We have bike brands asking for a rear hub for mid-price trail mountain bikes. It's the usual kind: the wheel spins on it, it carries a disc brake and a cassette, and it drives when you pedal and freewheels when you stop. It should be a middle product, neither the cheapest nor jewellery. Plan for 100,000 a year. We're a forging and machining shop. None of our tools can cut or form splines on the outside of a part, and nothing we have cuts backwards behind a flange.

It has to fit what's already out there. The frame is 148 mm between dropouts, with a 12 mm thru-axle and recesses for 19 mm end faces. The rotor takes six M5 bolts on a 44 mm circle, with its face 19 mm in from the left dropout. The cassette is the nine-spline 8 to 11 speed type: 34.5 mm over the splines, 35 mm long, loose sprockets down to 1.6 mm thick, and a 30.6 mm x 24 tpi lockring. Its inner face sits 44.5 mm in from the right dropout. Rims are drilled for 28 spokes, and we use 2.0 mm J-bends. Stay under 75 mm across so the caliper clears, and under 550 g.

Normal riding is 85 N m of drive and 1,000 N on the wheel, and I want half as much again in hand before anything yields. A heavy rider standing on the pedal gives 200 N m in the lowest gear and 2,350 N of chain pull on any sprocket. Hard braking is 250 N m. It must take up the drive within a twentieth of a turn. It'll live in mud and rain, and a bike shop should be able to pull the cassette carrier off for greasing with ordinary spanners.

## Design

**What the loads do to 148 mm of axle**

The frame fixes both ends, and the thru-axle fixes a hole through the middle. I measure everything from the left dropout face. The cassette bears at 103.5 mm, so the largest sprocket pulls at about 104 mm. With 2,350 N there, and the axle taken as a beam on the two dropouts, the moment is 2,350 × 104 × 44 / 148 = 73 N m. Road thrust (200 N m on a 0.35 m wheel radius is 570 N) adds 12.5 N m in the same plane, and the 1,000 N wheel load adds 22 N m across it. Together they make about 88 N m.

A 12.1 mm bore clears the thru-axle. The next useful bearing bore is 15 mm, which leaves a tube with a section modulus of 190 mm³ and 460 MPa of bending. Even 7075 aluminium, yielding at about 500 MPa, would have less than a tenth in hand. Quenched and tempered 42CrMo4, yielding at around 750 MPa, carries it with a factor of 1.6, before I count any help from the thru-axle inside. Hard braking bends it more: 3,000 × 130 × 30.5 / 148 = 80 N m at the left bearing, and up to 19 from the road. With the nuts' clamping that makes about 600 MPa, a factor of 1.25.

**Four bearings that nobody adjusts**

Cups and cones would be light and cheap in parts, but each hub would need its play set by hand. One minute each is about 1,700 hours a year. I use sealed cartridge bearings and a solid stack instead: left nut, collar, inner ring, axle shoulders, inner ring, short spacer, inner ring, spacer tube, inner ring, right nut. The nuts clamp metal to metal and never load the balls. To make sure of that, only one bearing of each pair holds endways. The other has needle rollers, which let its rings slide on each other.

The shell runs on a 15 x 28 x 13 needle roller bearing at the disc end and a 15 x 28 x 7 ball bearing beside the ratchet, 50 mm apart between centres. The ball bearing sits between a shoulder and a circlip, and holds the shell endways alone. The freehub body has its own pair. If both were 28 mm, the deep one would have to be forced through the outer one's seat, and the outer one would have no shoulder. So the deep one is 15 x 26 x 7. It slides through a 26.2 mm passage, and a 0.9 mm shoulder is left for the outer one, which is the same needle roller bearing as in the shell.

**The ratchet**

Two face-toothed rings pushed together by springs would share the load over many teeth. One of them has to slide on outside splines, though, and we can't make those except by casting. Three pawls in the freehub body, working outward into a toothed ring, need only pockets and a broached bore.

A twentieth of a turn is 18°. Pawl swing and heel play take about 2° (an estimate), so 21 teeth at 17.1° would miss. I take 27 teeth at 13.3°. That divides by three, so all the pawls land together.

At 200 N m each pawl pushes its tooth with 200 / (3 × 0.016) = 4,200 N. Along the pawl, whose line passes 11.9 mm from the axis, that becomes 5,600 N. The pawls work as struts, with a round heel in a round pocket. On 6 mm of width and 0.9 mm of tooth the contact is near 770 MPa, so the teeth can't be cut in an aluminium shell. They need a hardened ring.

Pressing that ring in fails. To hold 200 N m at a friction of 0.15, a 38 mm ring 9 mm wide needs 65 MPa of pressure, and that puts about 410 MPa of hoop stress in a 3 mm aluminium wall. So the ring screws in, M38 x 1 right-hand, and pedalling tightens it against a shoulder. With thread locker on a degreased thread (friction about 0.2), 200 N m drives it home with about 25 kN. The 3 mm wall around it has 386 mm² and sees 65 MPa. A greased thread would push much harder, so the locker is part of the design.

**Shell and spokes**

The shell is 6061-T6, forged lying flat, then turned, milled, drilled and anodised. The forging's draft is turned away, and turning asks for fillets a round insert can follow. The barrel is 31 mm at the waist over a 25 mm bore and 44 mm over the ratchet. The spoke circle is 58 mm, so the holes clear the tips of the rotor lobes by 1.7 mm and a spoke goes straight in. That makes the flanges 67 mm across and 3 mm thick. The right flange leaves 5 mm to the cassette's inner face for the spoke heads.

The inner mouths of the spoke holes need countersinks too, and we have no back-cutting tool. I lean the countersinks outward by 6°. Over the 57 mm between flanges the tool's axis moves out 6 mm, and the opposite rim is only 4.5 mm beyond the hole circle, so a slim shank passes.

**The cassette's bite**

One loose 1.6 mm sprocket can carry the full 200 N m: 1,330 N on each spline, on 1.1 × 1.6 mm, is about 760 MPa. One spline has a recess 0.5 mm deep at its foot, which brings the others to about 800 MPa. An aluminium body would save roughly 80 g, but the sprockets would dig into it. The mass limit doesn't force that, so I choose 16MnCr5 with a 0.35 mm case at 58 HRC. Investment casting forms the grooves that our tools can't. The crests and the stop are turned, and the bearing seats and seal land are ground after hardening. The grooves run 1 mm behind the stop face, so the innermost sprocket bears over its whole thickness.

**Keeping mud out, and getting in**

A bought 35 x 42 x 4 shaft seal closes the greased ratchet chamber. Outside the end bearings, two moulded dust seals stand still, with their lips in 29.5 mm mouths. Circlips and bearings are bought as well. The nuts are cold headed, the axle, collar and spacers are turned from tube, the pawls are metal injection moulded, and the pawl spring is formed from wire.

Of the two nuts, only the left one gets thread locker. With a 19 mm spanner on the left and a 17 mm on the right, the greased right nut comes off first and the freehub slides off. If the left one lets go instead, a 3 mm flat bar in a slot in the axle's left end holds the axle. With the freehub off, the outer bearing's inner ring and the spacer tube are loose, and go back in the same order. The axle can then slide out to the left with its nut, so it is held there while the freehub goes back on.

**Assembly**

The right shell bearing and its circlip go in first, then the ratchet ring and the main seal. The axle enters from the left. The left bearing goes over it: the outer ring is pressed to the shell's shoulder, and the inner one slides up to the axle's. Collar, dust seal and left nut follow, then the short spacer from the right. The freehub is built aside: deep bearing, circlip, spacer tube, outer bearing, pawls, spring. It slides on while being turned backward, so that chamfers on the ring and pawls fold the pawls in. The right nut, with its dust seal, goes on at 15 N m.

**Check against the brief**

- Frame, rotor, cassette and spoke fits: met. 148 mm over the ends, 12.1 mm bore, 18.8 mm end faces, 28 holes of 2.6 mm, six M5 on 44 mm with the rotor face at 19 mm, 34.5 mm over the splines and 35 mm from the stop face to the body's end.
- Under 75 mm across: met, 67 mm.
- Under 550 g: met in the model, at about 510 g. The two needle roller bearings are about 40 g of that more than ball bearings would be. To be weighed.
- Take-up within 18°: met, about 15° to full load.
- 1,000 N and 85 N m with half in hand: met in the axle and in the ring's wall (42 MPa at 128 N m). To be tested at the fillet behind the ring, where I estimate a skin stress of about 240 MPa, which is the alloy's least yield, so it needs a larger radius or a thicker wall first.
- 200 N m: met in the axle, and in the splines (800 MPa on a case that yields above 1,500). Not shown in the pawls: 770 MPa is more than 42CrMo4 bears in the axle's temper, so they must be hardened to about 50 HRC. The same fillet will yield in a thin skin. The thread locks itself, so that load doesn't cycle, but this stays open until the fillet is redrawn and tested.
- 2,350 N on any sprocket: not shown yet at either freehub bearing. The smallest sprocket pulls 35.5 mm outboard of the deep bearing. A 7 mm ball bearing at the outer end, 23.5 mm from the deep one, would take 2,350 × 35.5 / 23.5 = 3,550 N against a static rating of about 2,250 N, and might dent. The lockring thread and the dust seal leave no room to move it out. The needle roller bearing reaches further in, and its centre is 20 mm from the deep one's: it takes 2,350 × 35.5 / 20 = 4,170 N and is rated above 10,000 N, while the deep bearing holds the body endways. On the largest sprocket the deep bearing takes about 2,100 N. Its maker's rating must be above that, or a stronger bearing has to go in, and this is to be tested.
- 250 N m of braking: met in the shell, whose neck behind the rotor, 33.5 mm over a 28 mm seat, sees 66 MPa in shear and yields at about 140. Not shown yet at the left bearing: on a 180 mm rotor the pads pull with about 3,000 N, 62.5 mm outboard of the right shell bearing. A 7 mm ball bearing at the disc end would take 3,000 × 62.5 / 53.5 = 3,500 N against the same 2,250 N. The needle roller bearing takes 3,000 × 62.5 / 50 = 3,750 N, and is rated above 10,000 N. That rating is for a straight axle. The bare one tilts by 0.05 × (2 × 80 + 25) / (6 × 300) = 0.005 rad here and about 0.0015 in the freehub's, and needle rollers allow about 0.001. Unless the clamped rings and thru-axle stiffen it enough, the axle or these bearings must change. Both are still to be tested with the axle bowed.
- Mud and rain: to be tested.
- Freehub off with ordinary spanners: met.
- Middle price at 100,000 a year: not costed.

**Open points**

The fillet, the pawls' hardness, the deep bearing's rating and the axle's stiffness have to be settled before release. Still to be tested:

- the fillet behind the ratchet ring, at 128 and at 200 N m
- the deep freehub bearing, with 2,350 N on the largest sprocket
- both needle roller bearings at full load, when the axle bows and the rollers bear harder at their ends
- the seals, in mud and rain

design.py (build123d, millimetres) builds the pieces and their assembly, and ends with product, the parts list, where each made piece names the folder of its shop programs. Its other words: bodies: what moves as one, the first standing still; joins: how the copies of a body hold; joints: a tree, each at 0 in the pose drawn; flexible: thin and springy; stops: copies that meet at the end of a range; followers: pushed along until they touch; order: each copy with the way it comes from, and how far; show: about six seconds of the product at work; stands: false if it is held, hung or bolted down; mounted: what a wall, door or bench holds; bends: pressed aside as the other moves; part_of: the larger machine; in_place: wound, tied or threaded where it sits; carries: the load of its use; yearly: how many are made in a year; spec: the ratings, loads, sizes and flows of such a product.

FILE: design.py
"""Rear bicycle hub, 12 x 148, with six-bolt disc mount and three-pawl freehub.

Each piece has its axis on Z, with +Z toward the drive side, but toward the disc side in the left nut and the collar. Sections are drawn as (radius, z).
"""
from math import asin, atan2, cos, degrees, radians, sin, sqrt, tan

from build123d import *


# Frame faces: Boost 12 x 148 thru-axle, dropouts with 19 mm recesses
WIDTH, THRU_BORE, END_D = 148, 12.1, 18.8
EDGE = 0.3  # broken edges
RUNNING_GAP = 0.5  # at each end of the ratchet

# Bought parts
BEARING_BORE, BEARING_D, BEARING_W = 15, 28, 7  # 6902
# NA4902-2RSR, with the 6902's bore and outside: its inner ring stands out at both ends
NEEDLE_W, NEEDLE_INNER_W, NEEDLE_INNER_D = 13, 14, 20
NEEDLE_INSET = (NEEDLE_INNER_W - NEEDLE_W) / 2
INNER_RING_D, SHIELD_D = 19.2, 23.6
DEEP_BEARING_D, DEEP_INNER_RING_D, DEEP_SHIELD_D = 26, 18.2, 22.8  # 15267: it passes the outer bearing's seat
CLIP_T, CLIP_GROOVE_D, CLIP_GROOVE_W = 1.2, 27.2, 1.3  # DIN 472 for a 26 bore
CLIP_BORE, CLIP_GAP, CLIP_LUG_D, CLIP_EYE_D = 21.6, 30, 3.7, 2
SHELL_CLIP_GROOVE_D, SHELL_CLIP_BORE = 29.4, 23.6  # DIN 472 for a 28 bore
SEAL_BORE, SEAL_D, SEAL_W = 35, 42, 4  # radial shaft seal
SEAL_WALL, SEAL_LIP_Z, SEAL_LIP_SQUEEZE, SEAL_OVERSIZE = 1, 1.2, 0.3, 0.2  # as sold
SEAT_D = BEARING_D - 0.02  # N7 press fit in aluminium; tighter would pinch the balls
OUTER_SEAT_D, DEEP_SEAT_D = (d - 0.01 for d in (BEARING_D, DEEP_BEARING_D))  # M6, ground in steel
JOURNAL_D = BEARING_BORE - 0.01  # g6, so that the freehub slides on by hand

# Ratchet ring, M38 x 1 right-hand: pedalling tightens it
RING_D, RING_PITCH, RING_W, RING_CHAMFER = 38, 1, 9, 0.6
RING_LEAD_IN, PAWL_LEAD_IN = 1.5, 0.5  # these chamfers fold the pawls as the freehub goes in
TEETH, CREST_D, ROOT_D = 27, 31, 33
FLANK_ARC, CREST_ARC, ROOT_ARC = 1.3, 1.5, 2.5  # degrees

# Pawls and their spring
PAWLS, PIVOT_R, PAWL_LIFT = 3, 12.5, 10.5  # the lift is in degrees from the tangent
PAWL_FOLD = 15  # degrees from the tooth's root to the pocket's floor
PAWL_W, PAWL_REACH, HEEL_D = 7, 7, 3.8
PAWL_BACK, PAWL_BELLY, TIP_HEIGHT, TIP_BEVEL, TIP_R = 1.2, 1, 1.3, 15, 0.2
TIP_LAND, TIP_LAND_ANGLE = 0.6, 34  # lies flat in the tooth's root and takes the outward thrust
SLOT_W, SLOT_ANGLE = 1, 30  # the slot's floor is highest behind the pivot
WIRE_D, SPRING_R, SPRING_ARC, SPRING_PRELOAD = 0.7, 13.6, 320, 30
TANG_L, TANG_BEND_R, TANG_HOLE_D = 1.8, 1.1, 1.5

# Shell, z from the rotor face
ROTOR_BOLTS, ROTOR_PCD, ROTOR_THREAD = 6, 44, 5  # ISO six-bolt rotor, M5
LOBE_R, LOBE_T, LOBE_BACK_ANGLE, LOBE_BACK_R, SCALLOP_R = 4, 6.5, 18, 1.5, 10
NECK_D, NECK_FILLET, NECK_FLANGE_FILLET = 33.5, 3, 4.5
FLANGE_D, FLANGE_T, RIM_R = 67, 3, 1
LEFT_FLANGE_Z, RIGHT_FLANGE_Z = 16.5, 76.5
SPOKES, SPOKE_PCD, SPOKE_HOLE_D, SPOKE_SINK_D = 14, 58, 2.6, 3.4  # a flange, for 2.0 J-bend spokes
SINK_LEAN = 6  # degrees: the inner countersinks lean out, so that the tool passes the other flange
WINDOW_W, WINDOW_ARC = 5, 20
WAIST_D, WAIST_Z, BARREL_R, BARREL_FILLET = 31, 38, 66, 5
DRUM_D, DRUM_FILLET = 44, 3
RIGHT_SPOKE_ANGLE = 6
LEFT_SPOKE_ANGLE = RIGHT_SPOKE_ANGLE + 180 / SPOKES
SHELL_L, BOSS_D = 82, 46
SHELL_BORE, MOUTH_D, MOUTH_L = 25, 29.5, 5  # a dust seal's lip runs in the mouth
RELIEF_W, RELIEF_R = 1.5, 1  # as deep as the ring's thread, and rounded into its shoulder
LOBE_TIP_R = ROTOR_PCD / 2 + LOBE_R
SEAL_Z = SHELL_L - SEAL_W
RING_Z = SEAL_Z - RUNNING_GAP - RING_W
CLIP_ROOM = 3.5  # the right bearing's circlip groove, and the land that backs it
SHELL_CLIP_Z = RING_Z - CLIP_ROOM

# Freehub body, z from the pawl carrier's end
SPLINES, SPLINE_D, SPLINE_ROOT_D, CASSETTE_L = 9, 34.5, 32.3, 35  # HG cassette, 8 to 11 speeds
NOSE_L, GROOVE_W = 1.5, 6
KEY_GROOVE, KEY_W = 4, 7.8  # the groove that indexes the cassette is wider on its idle side
RUN_OUT = 1  # the grooves end so far behind the stop's face, and leave nine lugs of it
MARK_L, MARK_DEPTH = 6.5, 0.5  # a shallow recess at the foot of one spline
LOCKRING_D, LOCKRING_PITCH, LOCKRING_L = 30.6, 25.4 / 24, 6  # HG lockring, 24 tpi
CARRIER_D, CARRIER_L, CARRIER_BORE = 30.4, RING_W, 18.5
STOP_D, STOP_T, STOP_Z = 38, 2, 15.5  # the cassette bears on this face
POCKET_D, POCKET_L, POCKET_FLOOR = 4, 7.3, 1.5
POCKET_LIP = 1.15  # keeps a free pawl's tip inside the main seal's lip
SPRING_GROOVE_D = 24  # so deep that the spring bears on the three pawls alone
DEEP_SEAT_Z, DEEP_SEAT_L, SEAT_RECESS, SEAT_RECESS_D = 10, 10, 0.5, 23.5
PASSAGE_D = 26.2  # clears the deep bearing, and leaves a shoulder for the outer one
BODY_L = STOP_Z + CASSETTE_L
SPRING_Z = POCKET_L / 2
KEY_SHIFT = degrees((KEY_W - GROOVE_W) / SPLINE_ROOT_D)
GROOVE_ANGLES = [(i + 0.5) * 360 / SPLINES + KEY_SHIFT * (i == KEY_GROOVE) for i in range(SPLINES)]
TANG_ANGLE = GROOVE_ANGLES[KEY_GROOVE]

# Standing parts
AXLE_THREAD, AXLE_PITCH, THREAD_CHAMFER = 15, 1, 0.7  # M15 x 1
SHOULDER_D, SHOULDER_W, SHOULDER_RAMP = 18, 3, 4
HOLD_SLOT_W, HOLD_SLOT_L = 3.2, 3  # a 3 mm flat bar across its left end holds the axle
SPACER_D, SPACER_BORE, SPACER_TUBE_L = 18, 15.1, 9.5
SHORT_SPACER_L = CLIP_ROOM + RUNNING_GAP + DEEP_SEAT_Z
LEFT_NUT_D, LEFT_NUT_L, LEFT_STUB_L, LEFT_FLATS, LEFT_FLATS_L = 22, 12, 4.8, 18.9, 8.5  # for a 19 spanner
RIGHT_FLATS, RIGHT_FLATS_L, END_CHAMFER = 16.9, 4.2, 0.5  # for a 17 spanner
NUT_FLOOR, NUT_THREAD_END, AXLE_AT = 1.5, 3, 4.5  # from the hub's ends
PILOT_D = 15.05  # the long right nut rides on the journal, which keeps bending off the thread
COLLAR_D = 20
DUST_GROOVE_D, DUST_GROOVE_W, DUST_GROOVE_Z = 17.4, 1.5, 1  # z from the bearing
DUST_BEAD_D, DUST_LIP_T, DUST_LIP_RISE = 20, 1, 0.8
DUST_FOLD_D, DUST_DISH = 26, 0.7  # dished inward, so that the bent lip stays short of the lockring thread
DUST_BORE_SQUEEZE, DUST_LIP_SQUEEZE = 0.35, 0.2  # a side; the stretched bore widens the lip further

# Places along the hub, from the left end
ROTOR_FACE = 19
LEFT_BEARING = ROTOR_FACE + MOUTH_L - NEEDLE_INSET
RING_AT = ROTOR_FACE + RING_Z
RIGHT_BEARING = ROTOR_FACE + SHELL_CLIP_Z - BEARING_W
BODY_AT = RING_AT + RUNNING_GAP
DEEP_BEARING = BODY_AT + DEEP_SEAT_Z
OUTER_BEARING = DEEP_BEARING + BEARING_W + SPACER_TUBE_L
RIGHT_NUT_AT = OUTER_BEARING + NEEDLE_INNER_W
NEEDLES = (LEFT_BEARING, OUTER_BEARING)
AXLE_L = WIDTH - 2 * AXLE_AT
SHOULDERS = (LEFT_BEARING + NEEDLE_INNER_W - AXLE_AT, RIGHT_BEARING - AXLE_AT)
OUTER_SEAT_Z = OUTER_BEARING + NEEDLE_INSET - BODY_AT
COLLAR_L = LEFT_BEARING - LEFT_NUT_L
RIGHT_NUT_L = WIDTH - RIGHT_NUT_AT
PILOT_L = RIGHT_NUT_L - LEFT_NUT_L + AXLE_PITCH
AXLE_THREAD_L = LEFT_NUT_L - AXLE_AT + AXLE_PITCH

SHELL_TURN, BODY_TURN, LEFT_NUT_TURN, RIGHT_NUT_TURN = -6, -4, 90, -35
RATCHET_LASH = 0.2  # the unloaded pawls stand just off the driving flanks


def polar(radius, angle):
    return radius * cos(radians(angle)), radius * sin(radians(angle))


def corners(builder, *points):
    """The sketch's corners nearest to these points."""
    return [builder.vertices().sort_by_distance((*point, 0))[0] for point in points]


def tube(outside, bore, length):
    with BuildPart() as part:
        with BuildSketch():
            Circle(outside / 2)
            Circle(bore / 2, mode=Mode.SUBTRACT)
        extrude(amount=length)
    return part.part


def shell_section():
    rim, neck, drum, seat, bore = FLANGE_D / 2, NECK_D / 2, DRUM_D / 2, SEAT_D / 2, SHELL_BORE / 2
    neck_z = LOBE_T + (LOBE_TIP_R - neck) * tan(radians(LOBE_BACK_ANGLE))
    left_in, right_out = LEFT_FLANGE_Z + FLANGE_T, RIGHT_FLANGE_Z + FLANGE_T
    left_floor = MOUTH_L + NEEDLE_W
    rims = [(rim, z) for z in (LEFT_FLANGE_Z, left_in, RIGHT_FLANGE_Z, right_out)]
    with BuildSketch() as section:
        Polygon((MOUTH_D / 2, 0), (LOBE_TIP_R, 0), (LOBE_TIP_R, LOBE_T), (neck, neck_z), (neck, LEFT_FLANGE_Z),
                *rims[:2], (drum, left_in), (drum, RIGHT_FLANGE_Z), *rims[2:],
                (BOSS_D / 2, right_out), (BOSS_D / 2, SHELL_L), (SEAL_D / 2, SHELL_L), (SEAL_D / 2, SEAL_Z),
                (RING_D / 2, SEAL_Z), (RING_D / 2, RING_Z), (seat, RING_Z), (seat, SHELL_CLIP_Z - BEARING_W),
                (bore, SHELL_CLIP_Z - BEARING_W), (bore, left_floor), (seat, left_floor), (seat, MOUTH_L),
                (MOUTH_D / 2, MOUTH_L), align=None)
        with BuildSketch(mode=Mode.SUBTRACT):
            with Locations((WAIST_D / 2 + BARREL_R, WAIST_Z)):
                Circle(BARREL_R)
            with Locations((0, left_in)):
                Rectangle(drum, SHELL_L, align=Align.MIN, mode=Mode.INTERSECT)
        fillet(corners(section, (neck, left_in + 1)), BARREL_FILLET)
        fillet(corners(section, (LOBE_TIP_R, LOBE_T)), LOBE_BACK_R)
        fillet(corners(section, (neck, neck_z)), NECK_FILLET)
        fillet(corners(section, (neck, LEFT_FLANGE_Z)), NECK_FLANGE_FILLET)
        fillet(corners(section, (drum, RIGHT_FLANGE_Z)), DRUM_FILLET)
        fillet(corners(section, (RING_D / 2, RING_Z)), RELIEF_R)
        fillet(corners(section, *rims, (BOSS_D / 2, right_out)), RIM_R)
        chamfer(corners(section, (MOUTH_D / 2, 0), (LOBE_TIP_R, 0), (BOSS_D / 2, SHELL_L), (SEAL_D / 2, SHELL_L),
                        (seat, RING_Z), (seat, MOUTH_L)), EDGE)
    return section.sketch


LOBE = Vector(polar(ROTOR_PCD / 2, 180 / ROTOR_BOLTS))
SCALLOP_AT = LOBE.X + sqrt((LOBE_R + SCALLOP_R) ** 2 - LOBE.Y ** 2)


def rotor_outline():
    """Six round lobes, joined by scallops that are tangent to them."""
    tangent_point = LOBE + (Vector(SCALLOP_AT, 0) - LOBE).normalized() * LOBE_R
    with BuildSketch() as outline:
        Circle(tangent_point.length)
        with PolarLocations(SCALLOP_AT, ROTOR_BOLTS, 180 / ROTOR_BOLTS):
            Circle(SCALLOP_R, mode=Mode.SUBTRACT)
        with PolarLocations(ROTOR_PCD / 2, ROTOR_BOLTS):
            Circle(LOBE_R)
    return outline.sketch


def spoke_mouths(side):
    """The spoke holes on the flanges' outer (1) or inner (-1) faces: Z points out of the face, X away from the axis."""
    flanges = ((LEFT_FLANGE_Z, LEFT_SPOKE_ANGLE, -side), (RIGHT_FLANGE_Z, RIGHT_SPOKE_ANGLE, side))
    return [place * Pos(Z=z + FLANGE_T * (way > 0)) * Rot(X=180 * (way < 0))
            for z, angle, way in flanges for place in PolarLocations(SPOKE_PCD / 2, SPOKES, angle)]


OUTER_SINKS, INNER_SINKS = spoke_mouths(1), [place * Rot(Y=SINK_LEAN) for place in spoke_mouths(-1)]


def make_shell():
    with BuildPart() as shell:
        revolve(Plane.XZ * shell_section(), Axis.Z)
        with BuildSketch():
            Circle(FLANGE_D / 2)
            add(rotor_outline(), mode=Mode.SUBTRACT)
        extrude(amount=LEFT_FLANGE_Z - NECK_FLANGE_FILLET, mode=Mode.SUBTRACT)
        with BuildSketch():
            with PolarLocations(ROTOR_PCD / 2, ROTOR_BOLTS):
                Circle(ROTOR_THREAD / 2)
        extrude(amount=LEFT_FLANGE_Z - NECK_FLANGE_FILLET, mode=Mode.SUBTRACT)
        # Windows in the left flange, between the lobes
        with BuildSketch():
            for i in range(ROTOR_BOLTS):
                with BuildLine(mode=Mode.PRIVATE):
                    arc = CenterArc((0, 0), ROTOR_PCD / 2, (i + 0.5) * 360 / ROTOR_BOLTS - WINDOW_ARC / 2, WINDOW_ARC)
                SlotArc(arc, WINDOW_W)
        extrude(amount=WAIST_Z, mode=Mode.SUBTRACT)
        # Spoke holes, countersunk on both faces
        with Locations(*OUTER_SINKS):
            CounterSinkHole(SPOKE_HOLE_D / 2, SPOKE_SINK_D / 2, FLANGE_T, 90)
        with Locations(*INNER_SINKS):
            Cone(0, SPOKE_SINK_D, SPOKE_SINK_D, mode=Mode.SUBTRACT)
        with BuildSketch(Plane.XY.offset(SHELL_CLIP_Z)):
            Circle(SHELL_CLIP_GROOVE_D / 2)
        extrude(amount=CLIP_GROOVE_W, mode=Mode.SUBTRACT)
    return shell.part


def spline_grooves():
    with BuildSketch() as grooves:
        for i, angle in enumerate(GROOVE_ANGLES):
            Rectangle(STOP_D / 2 + 1, KEY_W if i == KEY_GROOVE else GROOVE_W, angle, (Align.MIN, Align.CENTER))
        Circle(SPLINE_ROOT_D / 2, mode=Mode.SUBTRACT)
        fillet(grooves.vertices(), EDGE)
    return grooves.sketch


def body_section():
    seat, deep, passage, land = OUTER_SEAT_D / 2, DEEP_SEAT_D / 2, PASSAGE_D / 2, SEAL_BORE / 2
    root, crest, thread_z = SPLINE_ROOT_D / 2, SPLINE_D / 2, BODY_L - LOCKRING_L
    seat_end, deep_end = OUTER_SEAT_Z + NEEDLE_W, DEEP_SEAT_Z + DEEP_SEAT_L
    with BuildSketch() as section:
        Polygon((CARRIER_BORE / 2, 0), (CARRIER_D / 2, 0), (CARRIER_D / 2, CARRIER_L), (land, CARRIER_L),
                (land, STOP_Z - STOP_T), (STOP_D / 2, STOP_Z - STOP_T), (STOP_D / 2, STOP_Z), (crest, STOP_Z),
                (crest, BODY_L - NOSE_L), (root, BODY_L - NOSE_L), (root, BODY_L), (LOCKRING_D / 2, BODY_L),
                (LOCKRING_D / 2, thread_z), (MOUTH_D / 2, thread_z), (MOUTH_D / 2, seat_end), (seat, seat_end),
                (seat, OUTER_SEAT_Z), (passage, OUTER_SEAT_Z), (passage, deep_end + 1), (deep, deep_end),
                (deep, DEEP_SEAT_Z), (SEAT_RECESS_D / 2, DEEP_SEAT_Z), (SEAT_RECESS_D / 2, DEEP_SEAT_Z - SEAT_RECESS),
                (CARRIER_BORE / 2, DEEP_SEAT_Z - SEAT_RECESS), align=None)
        chamfer(corners(section, (CARRIER_D / 2, 0), (crest, BODY_L - NOSE_L), (seat, seat_end)), EDGE)
        chamfer(corners(section, (land, CARRIER_L)), 2 * EDGE)
    return section.sketch


def pawl_seats():
    """The pawls' pivots: X points the way that the body drives, Y outward."""
    return [Rot(Z=i * 360 / PAWLS) * Pos(X=PIVOT_R) * Rot(Z=-90) for i in range(PAWLS)]


def make_freehub_body():
    with BuildPart() as body:
        revolve(Plane.XZ * body_section(), Axis.Z)
        extrude(Pos(Z=STOP_Z - RUN_OUT) * spline_grooves(), CASSETTE_L + RUN_OUT - NOSE_L, mode=Mode.SUBTRACT)
        with Locations((SPLINE_D / 2, 0, STOP_Z + MARK_L / 2)):
            Box(2 * MARK_DEPTH, 2 * GROOVE_W, MARK_L, mode=Mode.SUBTRACT)
        # Pawl pockets: each wraps the heel by more than half a turn
        with BuildSketch():
            with Locations(*pawl_seats()):
                Circle(POCKET_D / 2)
                with Locations((POCKET_LIP, -POCKET_FLOOR)):
                    Rectangle(PIVOT_R, 2 * POCKET_D, align=Align.MIN)
        extrude(amount=POCKET_L, mode=Mode.SUBTRACT)
        with Locations((0, 0, SPRING_Z - SLOT_W / 2)):
            add(tube(STOP_D, SPRING_GROOVE_D, SLOT_W), mode=Mode.SUBTRACT)
        with BuildSketch(Plane((0, 0, SPRING_Z), z_dir=polar(1, TANG_ANGLE))):
            Circle(TANG_HOLE_D / 2)
        extrude(amount=CARRIER_D, mode=Mode.SUBTRACT)
        with BuildSketch(Plane.XY.offset(DEEP_SEAT_Z + BEARING_W)):
            Circle(CLIP_GROOVE_D / 2)
        extrude(amount=CLIP_GROOVE_W, mode=Mode.SUBTRACT)
    return body.part


def tooth_points():
    """Counter-clockwise from the root of a driving flank: root land, ramp, crest land, next flank."""
    pitch = 360 / TEETH
    tooth = ((ROOT_D, 0), (ROOT_D, ROOT_ARC), (CREST_D, pitch - FLANK_ARC - CREST_ARC), (CREST_D, pitch - FLANK_ARC))
    return [polar(d / 2, i * pitch + angle) for i in range(TEETH) for d, angle in tooth]


def make_ratchet_ring():
    with BuildPart() as ring:
        with BuildSketch():
            Circle(RING_D / 2)
            Polygon(*tooth_points(), align=None, mode=Mode.SUBTRACT)
        extrude(amount=RING_W)
        chamfer(ring.edges().filter_by(GeomType.CIRCLE).sort_by(Axis.Z)[0], RELIEF_R)
        chamfer(ring.edges().filter_by(GeomType.CIRCLE).sort_by(Axis.Z)[-1], RING_CHAMFER)
        with Locations((0, 0, RING_W)):
            Cone(CREST_D / 2 - RING_LEAD_IN, CREST_D / 2 + RING_LEAD_IN, 2 * RING_LEAD_IN,
                 align=(Align.CENTER, Align.CENTER, Align.MAX), mode=Mode.SUBTRACT)
    return ring.part


def pawl_outline():
    tip = [(PAWL_REACH - (TIP_HEIGHT + PAWL_BELLY) * tan(radians(TIP_BEVEL)), -PAWL_BELLY), (PAWL_REACH, TIP_HEIGHT)]
    run, rise = polar(TIP_LAND, TIP_LAND_ANGLE)
    with BuildSketch() as outline:
        Polygon((0, -PAWL_BELLY), *tip, (PAWL_REACH - run, TIP_HEIGHT + rise), (0, PAWL_BACK), align=None)
        Circle(HEEL_D / 2)
        fillet(corners(outline, *tip), TIP_R)
    return outline.sketch


def make_pawl():
    with BuildPart() as pawl:
        extrude(pawl_outline(), PAWL_W / 2, both=True)
        with BuildSketch():
            Rectangle(3 * PAWL_REACH, PAWL_REACH, -SLOT_ANGLE, align=(Align.CENTER, Align.MIN))
        extrude(amount=SLOT_W / 2, both=True, mode=Mode.SUBTRACT)
        # Lead-in on the tip, at the end that enters the ring first
        with BuildSketch(Plane((PAWL_REACH, TIP_HEIGHT, -PAWL_W / 2), (0, 0, 1), polar(1, -TIP_LAND_ANGLE))):
            RegularPolygon(PAWL_LEAD_IN, 4)
        extrude(amount=PAWL_REACH, both=True, mode=Mode.SUBTRACT)
    return pawl.part


TANG_BEND = 90 + degrees(asin(TANG_BEND_R / (SPRING_R - TANG_BEND_R)))
TANG_TIP_R = sqrt((SPRING_R - TANG_BEND_R) ** 2 - TANG_BEND_R ** 2) - TANG_L


def make_pawl_spring():
    with BuildPart() as spring:
        with BuildLine():
            tang = Line((TANG_TIP_R, 0), (TANG_TIP_R + TANG_L, 0))
            bend = JernArc(tang @ 1, tang % 1, TANG_BEND_R, TANG_BEND)
            JernArc(bend @ 1, bend % 1, SPRING_R, SPRING_ARC)
        with BuildSketch(Plane.YZ.offset(TANG_TIP_R)):
            Circle(WIRE_D / 2)
        sweep()
    return spring.part

def axle_section():
    journal, shoulder, (left, right) = JOURNAL_D / 2, SHOULDER_D / 2, SHOULDERS
    with BuildSketch() as section:
        Polygon((THRU_BORE / 2, 0), (journal, 0), (journal, left), (shoulder, left), (shoulder, left + SHOULDER_W),
                (journal, left + SHOULDER_W + SHOULDER_RAMP), (journal, right - SHOULDER_W - SHOULDER_RAMP),
                (shoulder, right - SHOULDER_W), (shoulder, right), (journal, right), (journal, AXLE_L),
                (THRU_BORE / 2, AXLE_L), align=None)
        chamfer(corners(section, (journal, 0), (journal, AXLE_L)), THREAD_CHAMFER)
    return section.sketch


def make_axle():
    with BuildPart() as axle:
        revolve(Plane.XZ * axle_section(), Axis.Z)
        Box(SHOULDER_D, HOLD_SLOT_W, 2 * HOLD_SLOT_L, mode=Mode.SUBTRACT)
    return axle.part


def nut(outside, length, flats, flats_l, pilot_l=0):
    """An end nut, with z = 0 at the face that clamps the stack."""
    major, core = AXLE_THREAD / 2, (AXLE_THREAD - AXLE_PITCH) / 2
    floor, thread_end = length - NUT_FLOOR, length - NUT_THREAD_END
    with BuildSketch() as section:
        Polygon((major, 0), *outside, (END_D / 2, length), (THRU_BORE / 2, length), (THRU_BORE / 2, floor),
                (core, floor), (core, thread_end), (major, thread_end), align=None)
        chamfer(corners(section, outside[0]), EDGE)
        chamfer(corners(section, (END_D / 2, length)), END_CHAMFER)
    with BuildPart() as part:
        revolve(Plane.XZ * section.sketch, Axis.Z)
        with BuildSketch(Plane.XY.offset(length)):
            Circle(LEFT_NUT_D)
            Rectangle(flats, 2 * LEFT_NUT_D, mode=Mode.SUBTRACT)
        extrude(amount=-flats_l, mode=Mode.SUBTRACT)
        if pilot_l:
            Cylinder(PILOT_D / 2, 2 * pilot_l, mode=Mode.SUBTRACT)
    return part.part

def dust_groove(inboard_d, outboard_d):
    near, far = DUST_GROOVE_Z, DUST_GROOVE_Z + DUST_GROOVE_W
    return [(inboard_d / 2, near), (DUST_GROOVE_D / 2, near), (DUST_GROOVE_D / 2, far), (outboard_d / 2, far)]


def make_left_nut():
    barrel, step = LEFT_NUT_D / 2, LEFT_NUT_L - LEFT_STUB_L
    outside = [(barrel, 0), (barrel, step - EDGE), (barrel - EDGE, step), (END_D / 2, step)]
    return nut(outside, LEFT_NUT_L, LEFT_FLATS, LEFT_FLATS_L)


def make_right_nut():
    return nut([(END_D / 2, 0), *dust_groove(END_D, END_D)], RIGHT_NUT_L, RIGHT_FLATS, RIGHT_FLATS_L, PILOT_L)


def make_collar():
    with BuildPart() as collar:
        with BuildSketch(Plane.XZ) as section:
            Polygon((SPACER_BORE / 2, 0), (END_D / 2, 0), *dust_groove(END_D, COLLAR_D), (COLLAR_D / 2, COLLAR_L),
                    (SPACER_BORE / 2, COLLAR_L), align=None)
        revolve(axis=Axis.Z)
    return collar.part


def make_short_spacer():
    return tube(SPACER_D, SPACER_BORE, SHORT_SPACER_L)


def make_spacer_tube():
    return tube(SPACER_D, SPACER_BORE, SPACER_TUBE_L)


def dust_seal_faces():
    """The inboard and the outboard face, each from bore to lip."""
    bore, bead, lip = DUST_GROOVE_D / 2 - DUST_BORE_SQUEEZE, DUST_BEAD_D / 2, MOUTH_D / 2 + DUST_LIP_SQUEEZE
    web = [(DUST_FOLD_D / 2, -DUST_DISH), (lip, DUST_LIP_RISE)]
    return ([(bore, 0), (bead, 0), *web],
            [(bore, DUST_GROOVE_W), (bead, DUST_GROOVE_W), *[(r, z + DUST_LIP_T) for r, z in web]])


def make_dust_seal():
    inboard, outboard = dust_seal_faces()
    with BuildPart() as seal:
        with BuildSketch(Plane.XZ):
            Polygon(*inboard, *reversed(outboard), align=None)
        revolve(axis=Axis.Z)
    return seal.part


def make_main_seal():
    lip, case, web = SEAL_BORE / 2 - SEAL_LIP_SQUEEZE, (SEAL_D + SEAL_OVERSIZE) / 2, SEAL_W - SEAL_WALL
    with BuildPart() as seal:
        with BuildSketch(Plane.XZ):
            Polygon((case - SEAL_WALL, 0), (case, 0), (case, SEAL_W), (lip + SEAL_WALL, SEAL_W), (lip, SEAL_W / 2),
                    (lip, SEAL_LIP_Z), (lip + SEAL_WALL, SEAL_LIP_Z), (lip + 1.5 * SEAL_WALL, web),
                    (case - SEAL_WALL, web), align=None)
        revolve(axis=Axis.Z)
    return seal.part


def circlip(groove_d, bore):
    eye_at = (groove_d - CLIP_LUG_D) / 2 - 0.1
    with BuildPart() as clip:
        with BuildSketch():
            Circle(groove_d / 2)
            Circle(bore / 2, mode=Mode.SUBTRACT)
            Polygon((0, 0), polar(BEARING_D, -CLIP_GAP), polar(BEARING_D, CLIP_GAP), align=None, mode=Mode.SUBTRACT)
            with Locations(polar(eye_at, -CLIP_GAP), polar(eye_at, CLIP_GAP)):
                Circle(CLIP_LUG_D / 2)
                Circle(CLIP_EYE_D / 2, mode=Mode.SUBTRACT)
        extrude(amount=CLIP_T)
    return clip.part


def make_circlip():
    return circlip(CLIP_GROOVE_D, CLIP_BORE)


def make_shell_circlip():
    return circlip(SHELL_CLIP_GROOVE_D, SHELL_CLIP_BORE)


def make_inner_ring():
    return tube(INNER_RING_D, BEARING_BORE, BEARING_W)


def sealed_ring(outside, shield_d, inner_ring_d):
    with BuildPart() as ring:
        add(tube(outside, shield_d, BEARING_W))
        with Locations((0, 0, EDGE)):
            add(tube(shield_d, inner_ring_d + 0.1, BEARING_W - 2 * EDGE))
    return ring.part


def make_outer_ring():
    return sealed_ring(BEARING_D, SHIELD_D, INNER_RING_D)


def make_deep_inner_ring():
    return tube(DEEP_INNER_RING_D, BEARING_BORE, BEARING_W)


def make_deep_outer_ring():
    return sealed_ring(DEEP_BEARING_D, DEEP_SHIELD_D, DEEP_INNER_RING_D)


def make_needle_inner_ring():
    return tube(NEEDLE_INNER_D, BEARING_BORE, NEEDLE_INNER_W)


def make_needle_outer_ring():
    """The outer ring with its rollers and seals."""
    return tube(BEARING_D, NEEDLE_INNER_D + 0.1, NEEDLE_W)


def at(place, turn=0, flip=False):
    """On the hub's axis, so far from the left end; flipped, a piece's +Z points to the disc side."""
    axis = Plane((place, 0, FLANGE_D / 2), x_dir=(0, 0, 1), z_dir=(1, 0, 0))
    return axis.location * Rot(Z=turn) * Rot(X=180 * flip)


# The ring stands with a driving flank at each pawl's tip
PAWL_TIP = (pawl_seats()[0] * Rot(Z=PAWL_LIFT) * Pos(PAWL_REACH, TIP_HEIGHT)).position
RING_TURN = BODY_TURN + degrees(atan2(PAWL_TIP.Y, PAWL_TIP.X)) - RATCHET_LASH
PAWL_PLACES = [at(BODY_AT + SPRING_Z, BODY_TURN) * seat * Rot(Z=PAWL_LIFT) for seat in pawl_seats()]

if __name__ == "__main__":
    pawl, dust_seal = make_pawl(), make_dust_seal()
    needle_inner_ring, needle_outer_ring = make_needle_inner_ring(), make_needle_outer_ring()
    assembly = Compound(children=[
        at(AXLE_AT) * make_axle(),  # Axle-1
        at(ROTOR_FACE, SHELL_TURN) * make_shell(),  # Shell-1
        at(BODY_AT, BODY_TURN) * make_freehub_body(),  # Freehub body-1
        at(RING_AT, RING_TURN) * make_ratchet_ring(),  # Ratchet ring-1
        *[place * pawl for place in PAWL_PLACES],  # Pawl
        at(BODY_AT + SPRING_Z, BODY_TURN + TANG_ANGLE) * make_pawl_spring(),  # Pawl spring-1
        at(LEFT_NUT_L, LEFT_NUT_TURN, flip=True) * make_left_nut(),  # Left nut-1
        at(RIGHT_NUT_AT, RIGHT_NUT_TURN) * make_right_nut(),  # Right nut-1
        at(LEFT_BEARING, flip=True) * make_collar(),  # Collar-1
        at(RIGHT_BEARING + BEARING_W) * make_short_spacer(),  # Short spacer-1
        at(DEEP_BEARING + BEARING_W) * make_spacer_tube(),  # Spacer tube-1
        at(LEFT_BEARING - DUST_GROOVE_Z, flip=True) * dust_seal,  # Dust seal-1
        at(RIGHT_NUT_AT + DUST_GROOVE_Z) * dust_seal,  # Dust seal-2
        at(ROTOR_FACE + SEAL_Z) * make_main_seal(),  # Main seal-1
        at(DEEP_BEARING + BEARING_W) * make_circlip(),  # Circlip-1
        at(RIGHT_BEARING + BEARING_W) * make_shell_circlip(),  # Shell circlip-1
        at(RIGHT_BEARING) * make_inner_ring(),  # Bearing inner ring-1
        at(RIGHT_BEARING) * make_outer_ring(),  # Bearing outer ring-1
        *[at(place) * needle_inner_ring for place in NEEDLES],  # Needle bearing inner ring
        *[at(place + NEEDLE_INSET) * needle_outer_ring for place in NEEDLES],  # Needle bearing outer ring
        at(DEEP_BEARING) * make_deep_inner_ring(),  # Deep bearing inner ring-1
        at(DEEP_BEARING) * make_deep_outer_ring(),  # Deep bearing outer ring-1
    ])


def thread(male, d, pitch, start, length):
    return {"male": male, "d": d, "pitch": pitch, "from": [0, 0, start], "to": [0, 0, start + length]}


def needle_bearing(n):
    return [f"Needle bearing inner ring-{n}", f"Needle bearing outer ring-{n}"]


LEFT, RIGHT = [-1, 0, 0], [1, 0, 0]
EACH_PAWL = range(1, PAWLS + 1)

product = {
    "name": "Rear bicycle hub 12 x 148",
    "yearly": 100000,
    "pieces": {
        "Shell": {"folder": "shell", "material": "aluminium 6061-T6", "finish": "gloss black anodised",
                  "threads": [thread(False, RING_D, RING_PITCH, RING_Z + RELIEF_W, SEAL_Z - RING_Z - RELIEF_W)]},
        "Freehub body": {"folder": "freehub_body", "material": "case-hardening steel 16MnCr5",
                         "finish": "blackened steel"},
        "Axle": {"folder": "axle", "material": "alloy steel 42CrMo4", "finish": "blackened steel",
                 "threads": [thread(True, AXLE_THREAD, AXLE_PITCH, 0, AXLE_THREAD_L),
                             thread(True, AXLE_THREAD, AXLE_PITCH, AXLE_L, -AXLE_THREAD_L)]},
        "Ratchet ring": {"folder": "ratchet_ring", "material": "case-hardening steel 16MnCr5", "finish": "steel",
                         "threads": [thread(True, RING_D, RING_PITCH, 0, RING_W)]},
        "Pawl": {"folder": "pawl", "material": "alloy steel 42CrMo4", "finish": "steel"},
        "Pawl spring": {"folder": "pawl_spring", "material": "spring steel", "finish": "steel", "flexible": True},
        "Left nut": {"folder": "left_nut", "material": "cold-heading steel C10C", "finish": "chrome",
                     "threads": [thread(False, AXLE_THREAD, AXLE_PITCH, 0, LEFT_NUT_L - NUT_THREAD_END)]},
        "Right nut": {"folder": "right_nut", "material": "cold-heading steel C10C", "finish": "chrome",
                      "threads": [thread(False, AXLE_THREAD, AXLE_PITCH, PILOT_L, RIGHT_NUT_L - NUT_THREAD_END - PILOT_L)]},
        "Collar": {"folder": "collar", "material": "aluminium 7075-T6", "finish": "gloss black anodised"},
        "Short spacer": {"folder": "short_spacer", "material": "alloy steel 42CrMo4", "finish": "blackened steel"},
        "Spacer tube": {"folder": "spacer_tube", "material": "alloy steel 42CrMo4", "finish": "blackened steel"},
        "Dust seal": {"folder": "dust_seal", "material": "rubber NBR", "finish": "black rubber"},
        "Main seal": {"bought": "radial shaft seal 35 x 42 x 4 NBR", "material": "rubber NBR",
                      "finish": "black rubber", "grams": 3},
        "Circlip": {"bought": "circlip DIN 472 26 x 1.2", "material": "spring steel", "finish": "blackened steel",
                    "grams": 2, "flexible": True},
        "Shell circlip": {"bought": "circlip DIN 472 28 x 1.2", "material": "spring steel",
                          "finish": "blackened steel", "grams": 2, "flexible": True},
        "Bearing inner ring": {"bought": "BEARING 6902"},
        "Bearing outer ring": {"bought": "BEARING 6902"},
        **{f"Needle bearing {ring} ring": {"bought": "sealed needle roller bearing NA4902-2RSR, 15 x 28 x 13",
                                           "finish": "steel", "material": "bearing steel 100Cr6", "grams": grams}
           for ring, grams in (("inner", 15), ("outer", 22))},
        **{f"Deep bearing {ring} ring": {"bought": "sealed ball bearing 15267-2RS, 15 x 26 x 7", "finish": "steel",
                                         "material": "bearing steel 100Cr6", "grams": grams}
           for ring, grams in (("inner", 4), ("outer", 9))},
    },
    "bodies": {
        "axle": ["Axle-1"],
        "shell": ["Shell-1", "Ratchet ring-1", "Main seal-1", "Shell circlip-1", "Bearing outer ring-1",
                  "Needle bearing outer ring-1"],
        "freehub": ["Freehub body-1", "Pawl spring-1", "Circlip-1", "Deep bearing outer ring-1",
                    "Needle bearing outer ring-2"],
        **{f"pawl {n}": [f"Pawl-{n}"] for n in EACH_PAWL},
    },
    "joins": [
        ["Needle bearing outer ring-1", "Shell-1", "press"], ["Bearing outer ring-1", "Shell-1", "press"],
        ["Needle bearing outer ring-2", "Freehub body-1", "press"],
        ["Deep bearing outer ring-1", "Freehub body-1", "press"],
        ["Main seal-1", "Shell-1", "press"], ["Circlip-1", "Freehub body-1", "snap"],
        ["Shell circlip-1", "Shell-1", "snap"],
        # The dust seals are stretched over a rim and grip the floors of their grooves
        ["Dust seal-1", "Collar-1", "snap"], ["Dust seal-2", "Right nut-1", "snap"],
    ],
    "joints": [
        {"name": "wheel", "type": "hinge", "on": "axle", "moves": "shell", "at": at(WIDTH / 2).position, "axis": LEFT},
        {"name": "freehub", "type": "hinge", "on": "axle", "moves": "freehub", "at": at(OUTER_BEARING).position,
         "axis": LEFT},
        *[{"name": f"pawl {n}", "type": "hinge", "on": "freehub", "moves": f"pawl {n}", "at": place.position,
           "axis": RIGHT, "range": [-PAWL_FOLD, 0]} for n, place in zip(EACH_PAWL, PAWL_PLACES)],
    ],
    "stops": [{"joint": f"pawl {n}", "at": angle, "between": [f"Pawl-{n}", stop]}
              for n in EACH_PAWL for angle, stop in ((-PAWL_FOLD, "Freehub body-1"), (0, "Ratchet ring-1"))],
    "followers": [{"joint": f"pawl {n}", "between": [f"Pawl-{n}", "Ratchet ring-1"], "toward": 1} for n in EACH_PAWL],
    "bends": [["Pawl spring-1", f"Pawl-{n}"] for n in EACH_PAWL],
    "order": [
        {"put": ["Shell-1"]},
        {"put": ["Bearing inner ring-1", "Bearing outer ring-1"], "from": RIGHT, "travel": 28},
        {"put": ["Shell circlip-1"], "from": RIGHT, "travel": 20},
        # The ring is screwed home with a toothed driver, degreased and with thread locker
        {"put": ["Ratchet ring-1"], "from": RIGHT, "travel": 20},
        {"put": ["Main seal-1"], "from": RIGHT, "travel": 10},
        {"put": ["Axle-1"], "from": LEFT, "travel": 125},
        # A needle bearing's outer ring is pressed to its shoulder, and the inner one slides on by hand
        {"put": needle_bearing(1), "from": LEFT, "travel": 30},
        {"group": "collar", "steps": [{"put": ["Collar-1"]}, {"put": ["Dust seal-1"], "from": RIGHT, "travel": 8}]},
        {"put": ["@collar"], "from": LEFT, "travel": 25},
        {"put": ["Left nut-1"], "from": LEFT, "travel": 15},  # screwed on with thread locker
        {"put": ["Short spacer-1"], "from": RIGHT, "travel": 60},
        {"group": "freehub", "steps": [
            {"put": ["Freehub body-1"]},
            {"put": ["Deep bearing inner ring-1", "Deep bearing outer ring-1"], "from": RIGHT, "travel": 45},
            {"put": ["Circlip-1"], "from": RIGHT, "travel": 40},
            {"put": ["Spacer tube-1"], "from": RIGHT, "travel": 40},
            {"put": needle_bearing(2), "from": RIGHT, "travel": 30},
            {"put": [f"Pawl-{n}" for n in EACH_PAWL], "from": LEFT, "travel": 12},
            {"put": ["Pawl spring-1"], "in_place": "opened"}]},
        {"put": ["@freehub"], "from": RIGHT, "travel": 55},  # turned backward, so that the pawls fold
        {"group": "right nut", "steps": [{"put": ["Right nut-1"]}, {"put": ["Dust seal-2"], "from": LEFT, "travel": 8}]},
        {"put": ["@right nut"], "from": RIGHT, "travel": 20},  # greased, to 15 N m: it comes off first
    ],
    "show": [
        {"move": {"freehub": 240, "wheel": 240}, "seconds": 1.5, "steady": True},
        {"move": {"wheel": 480}, "seconds": 2, "steady": True},
        {"move": {"freehub": 480, "wheel": 720}, "seconds": 1.5, "steady": True},
        {"move": {"freehub": 360}, "seconds": 1},
    ],
    "carries": [{"on": ["Shell-1"], "newtons": 1000, "way": [0, 0, 1]}],
    "stands": False,
    "mounted": ["Left nut-1", "Right nut-1"],
    "part_of": "bicycle",
    "spec": {"size": [WIDTH, FLANGE_D, FLANGE_D], "grams": 510, "mates": [["Shell-1", "PCD 44"], ["Shell-1", "M5"]],
             # A rider's full weight on the pedal in the lowest gear, its chain pull, and hard braking
             "loads": [{"joint": "freehub", "newton_metres": 200},
                       {"on": "Freehub body-1", "newtons": 2350, "way": [0, 1, 0],
                        "at": (at(BODY_AT + STOP_Z + 1) * Pos(X=SPLINE_D / 2 - MARK_DEPTH)).position},
                       {"joint": "wheel", "newton_metres": 250}]},
}
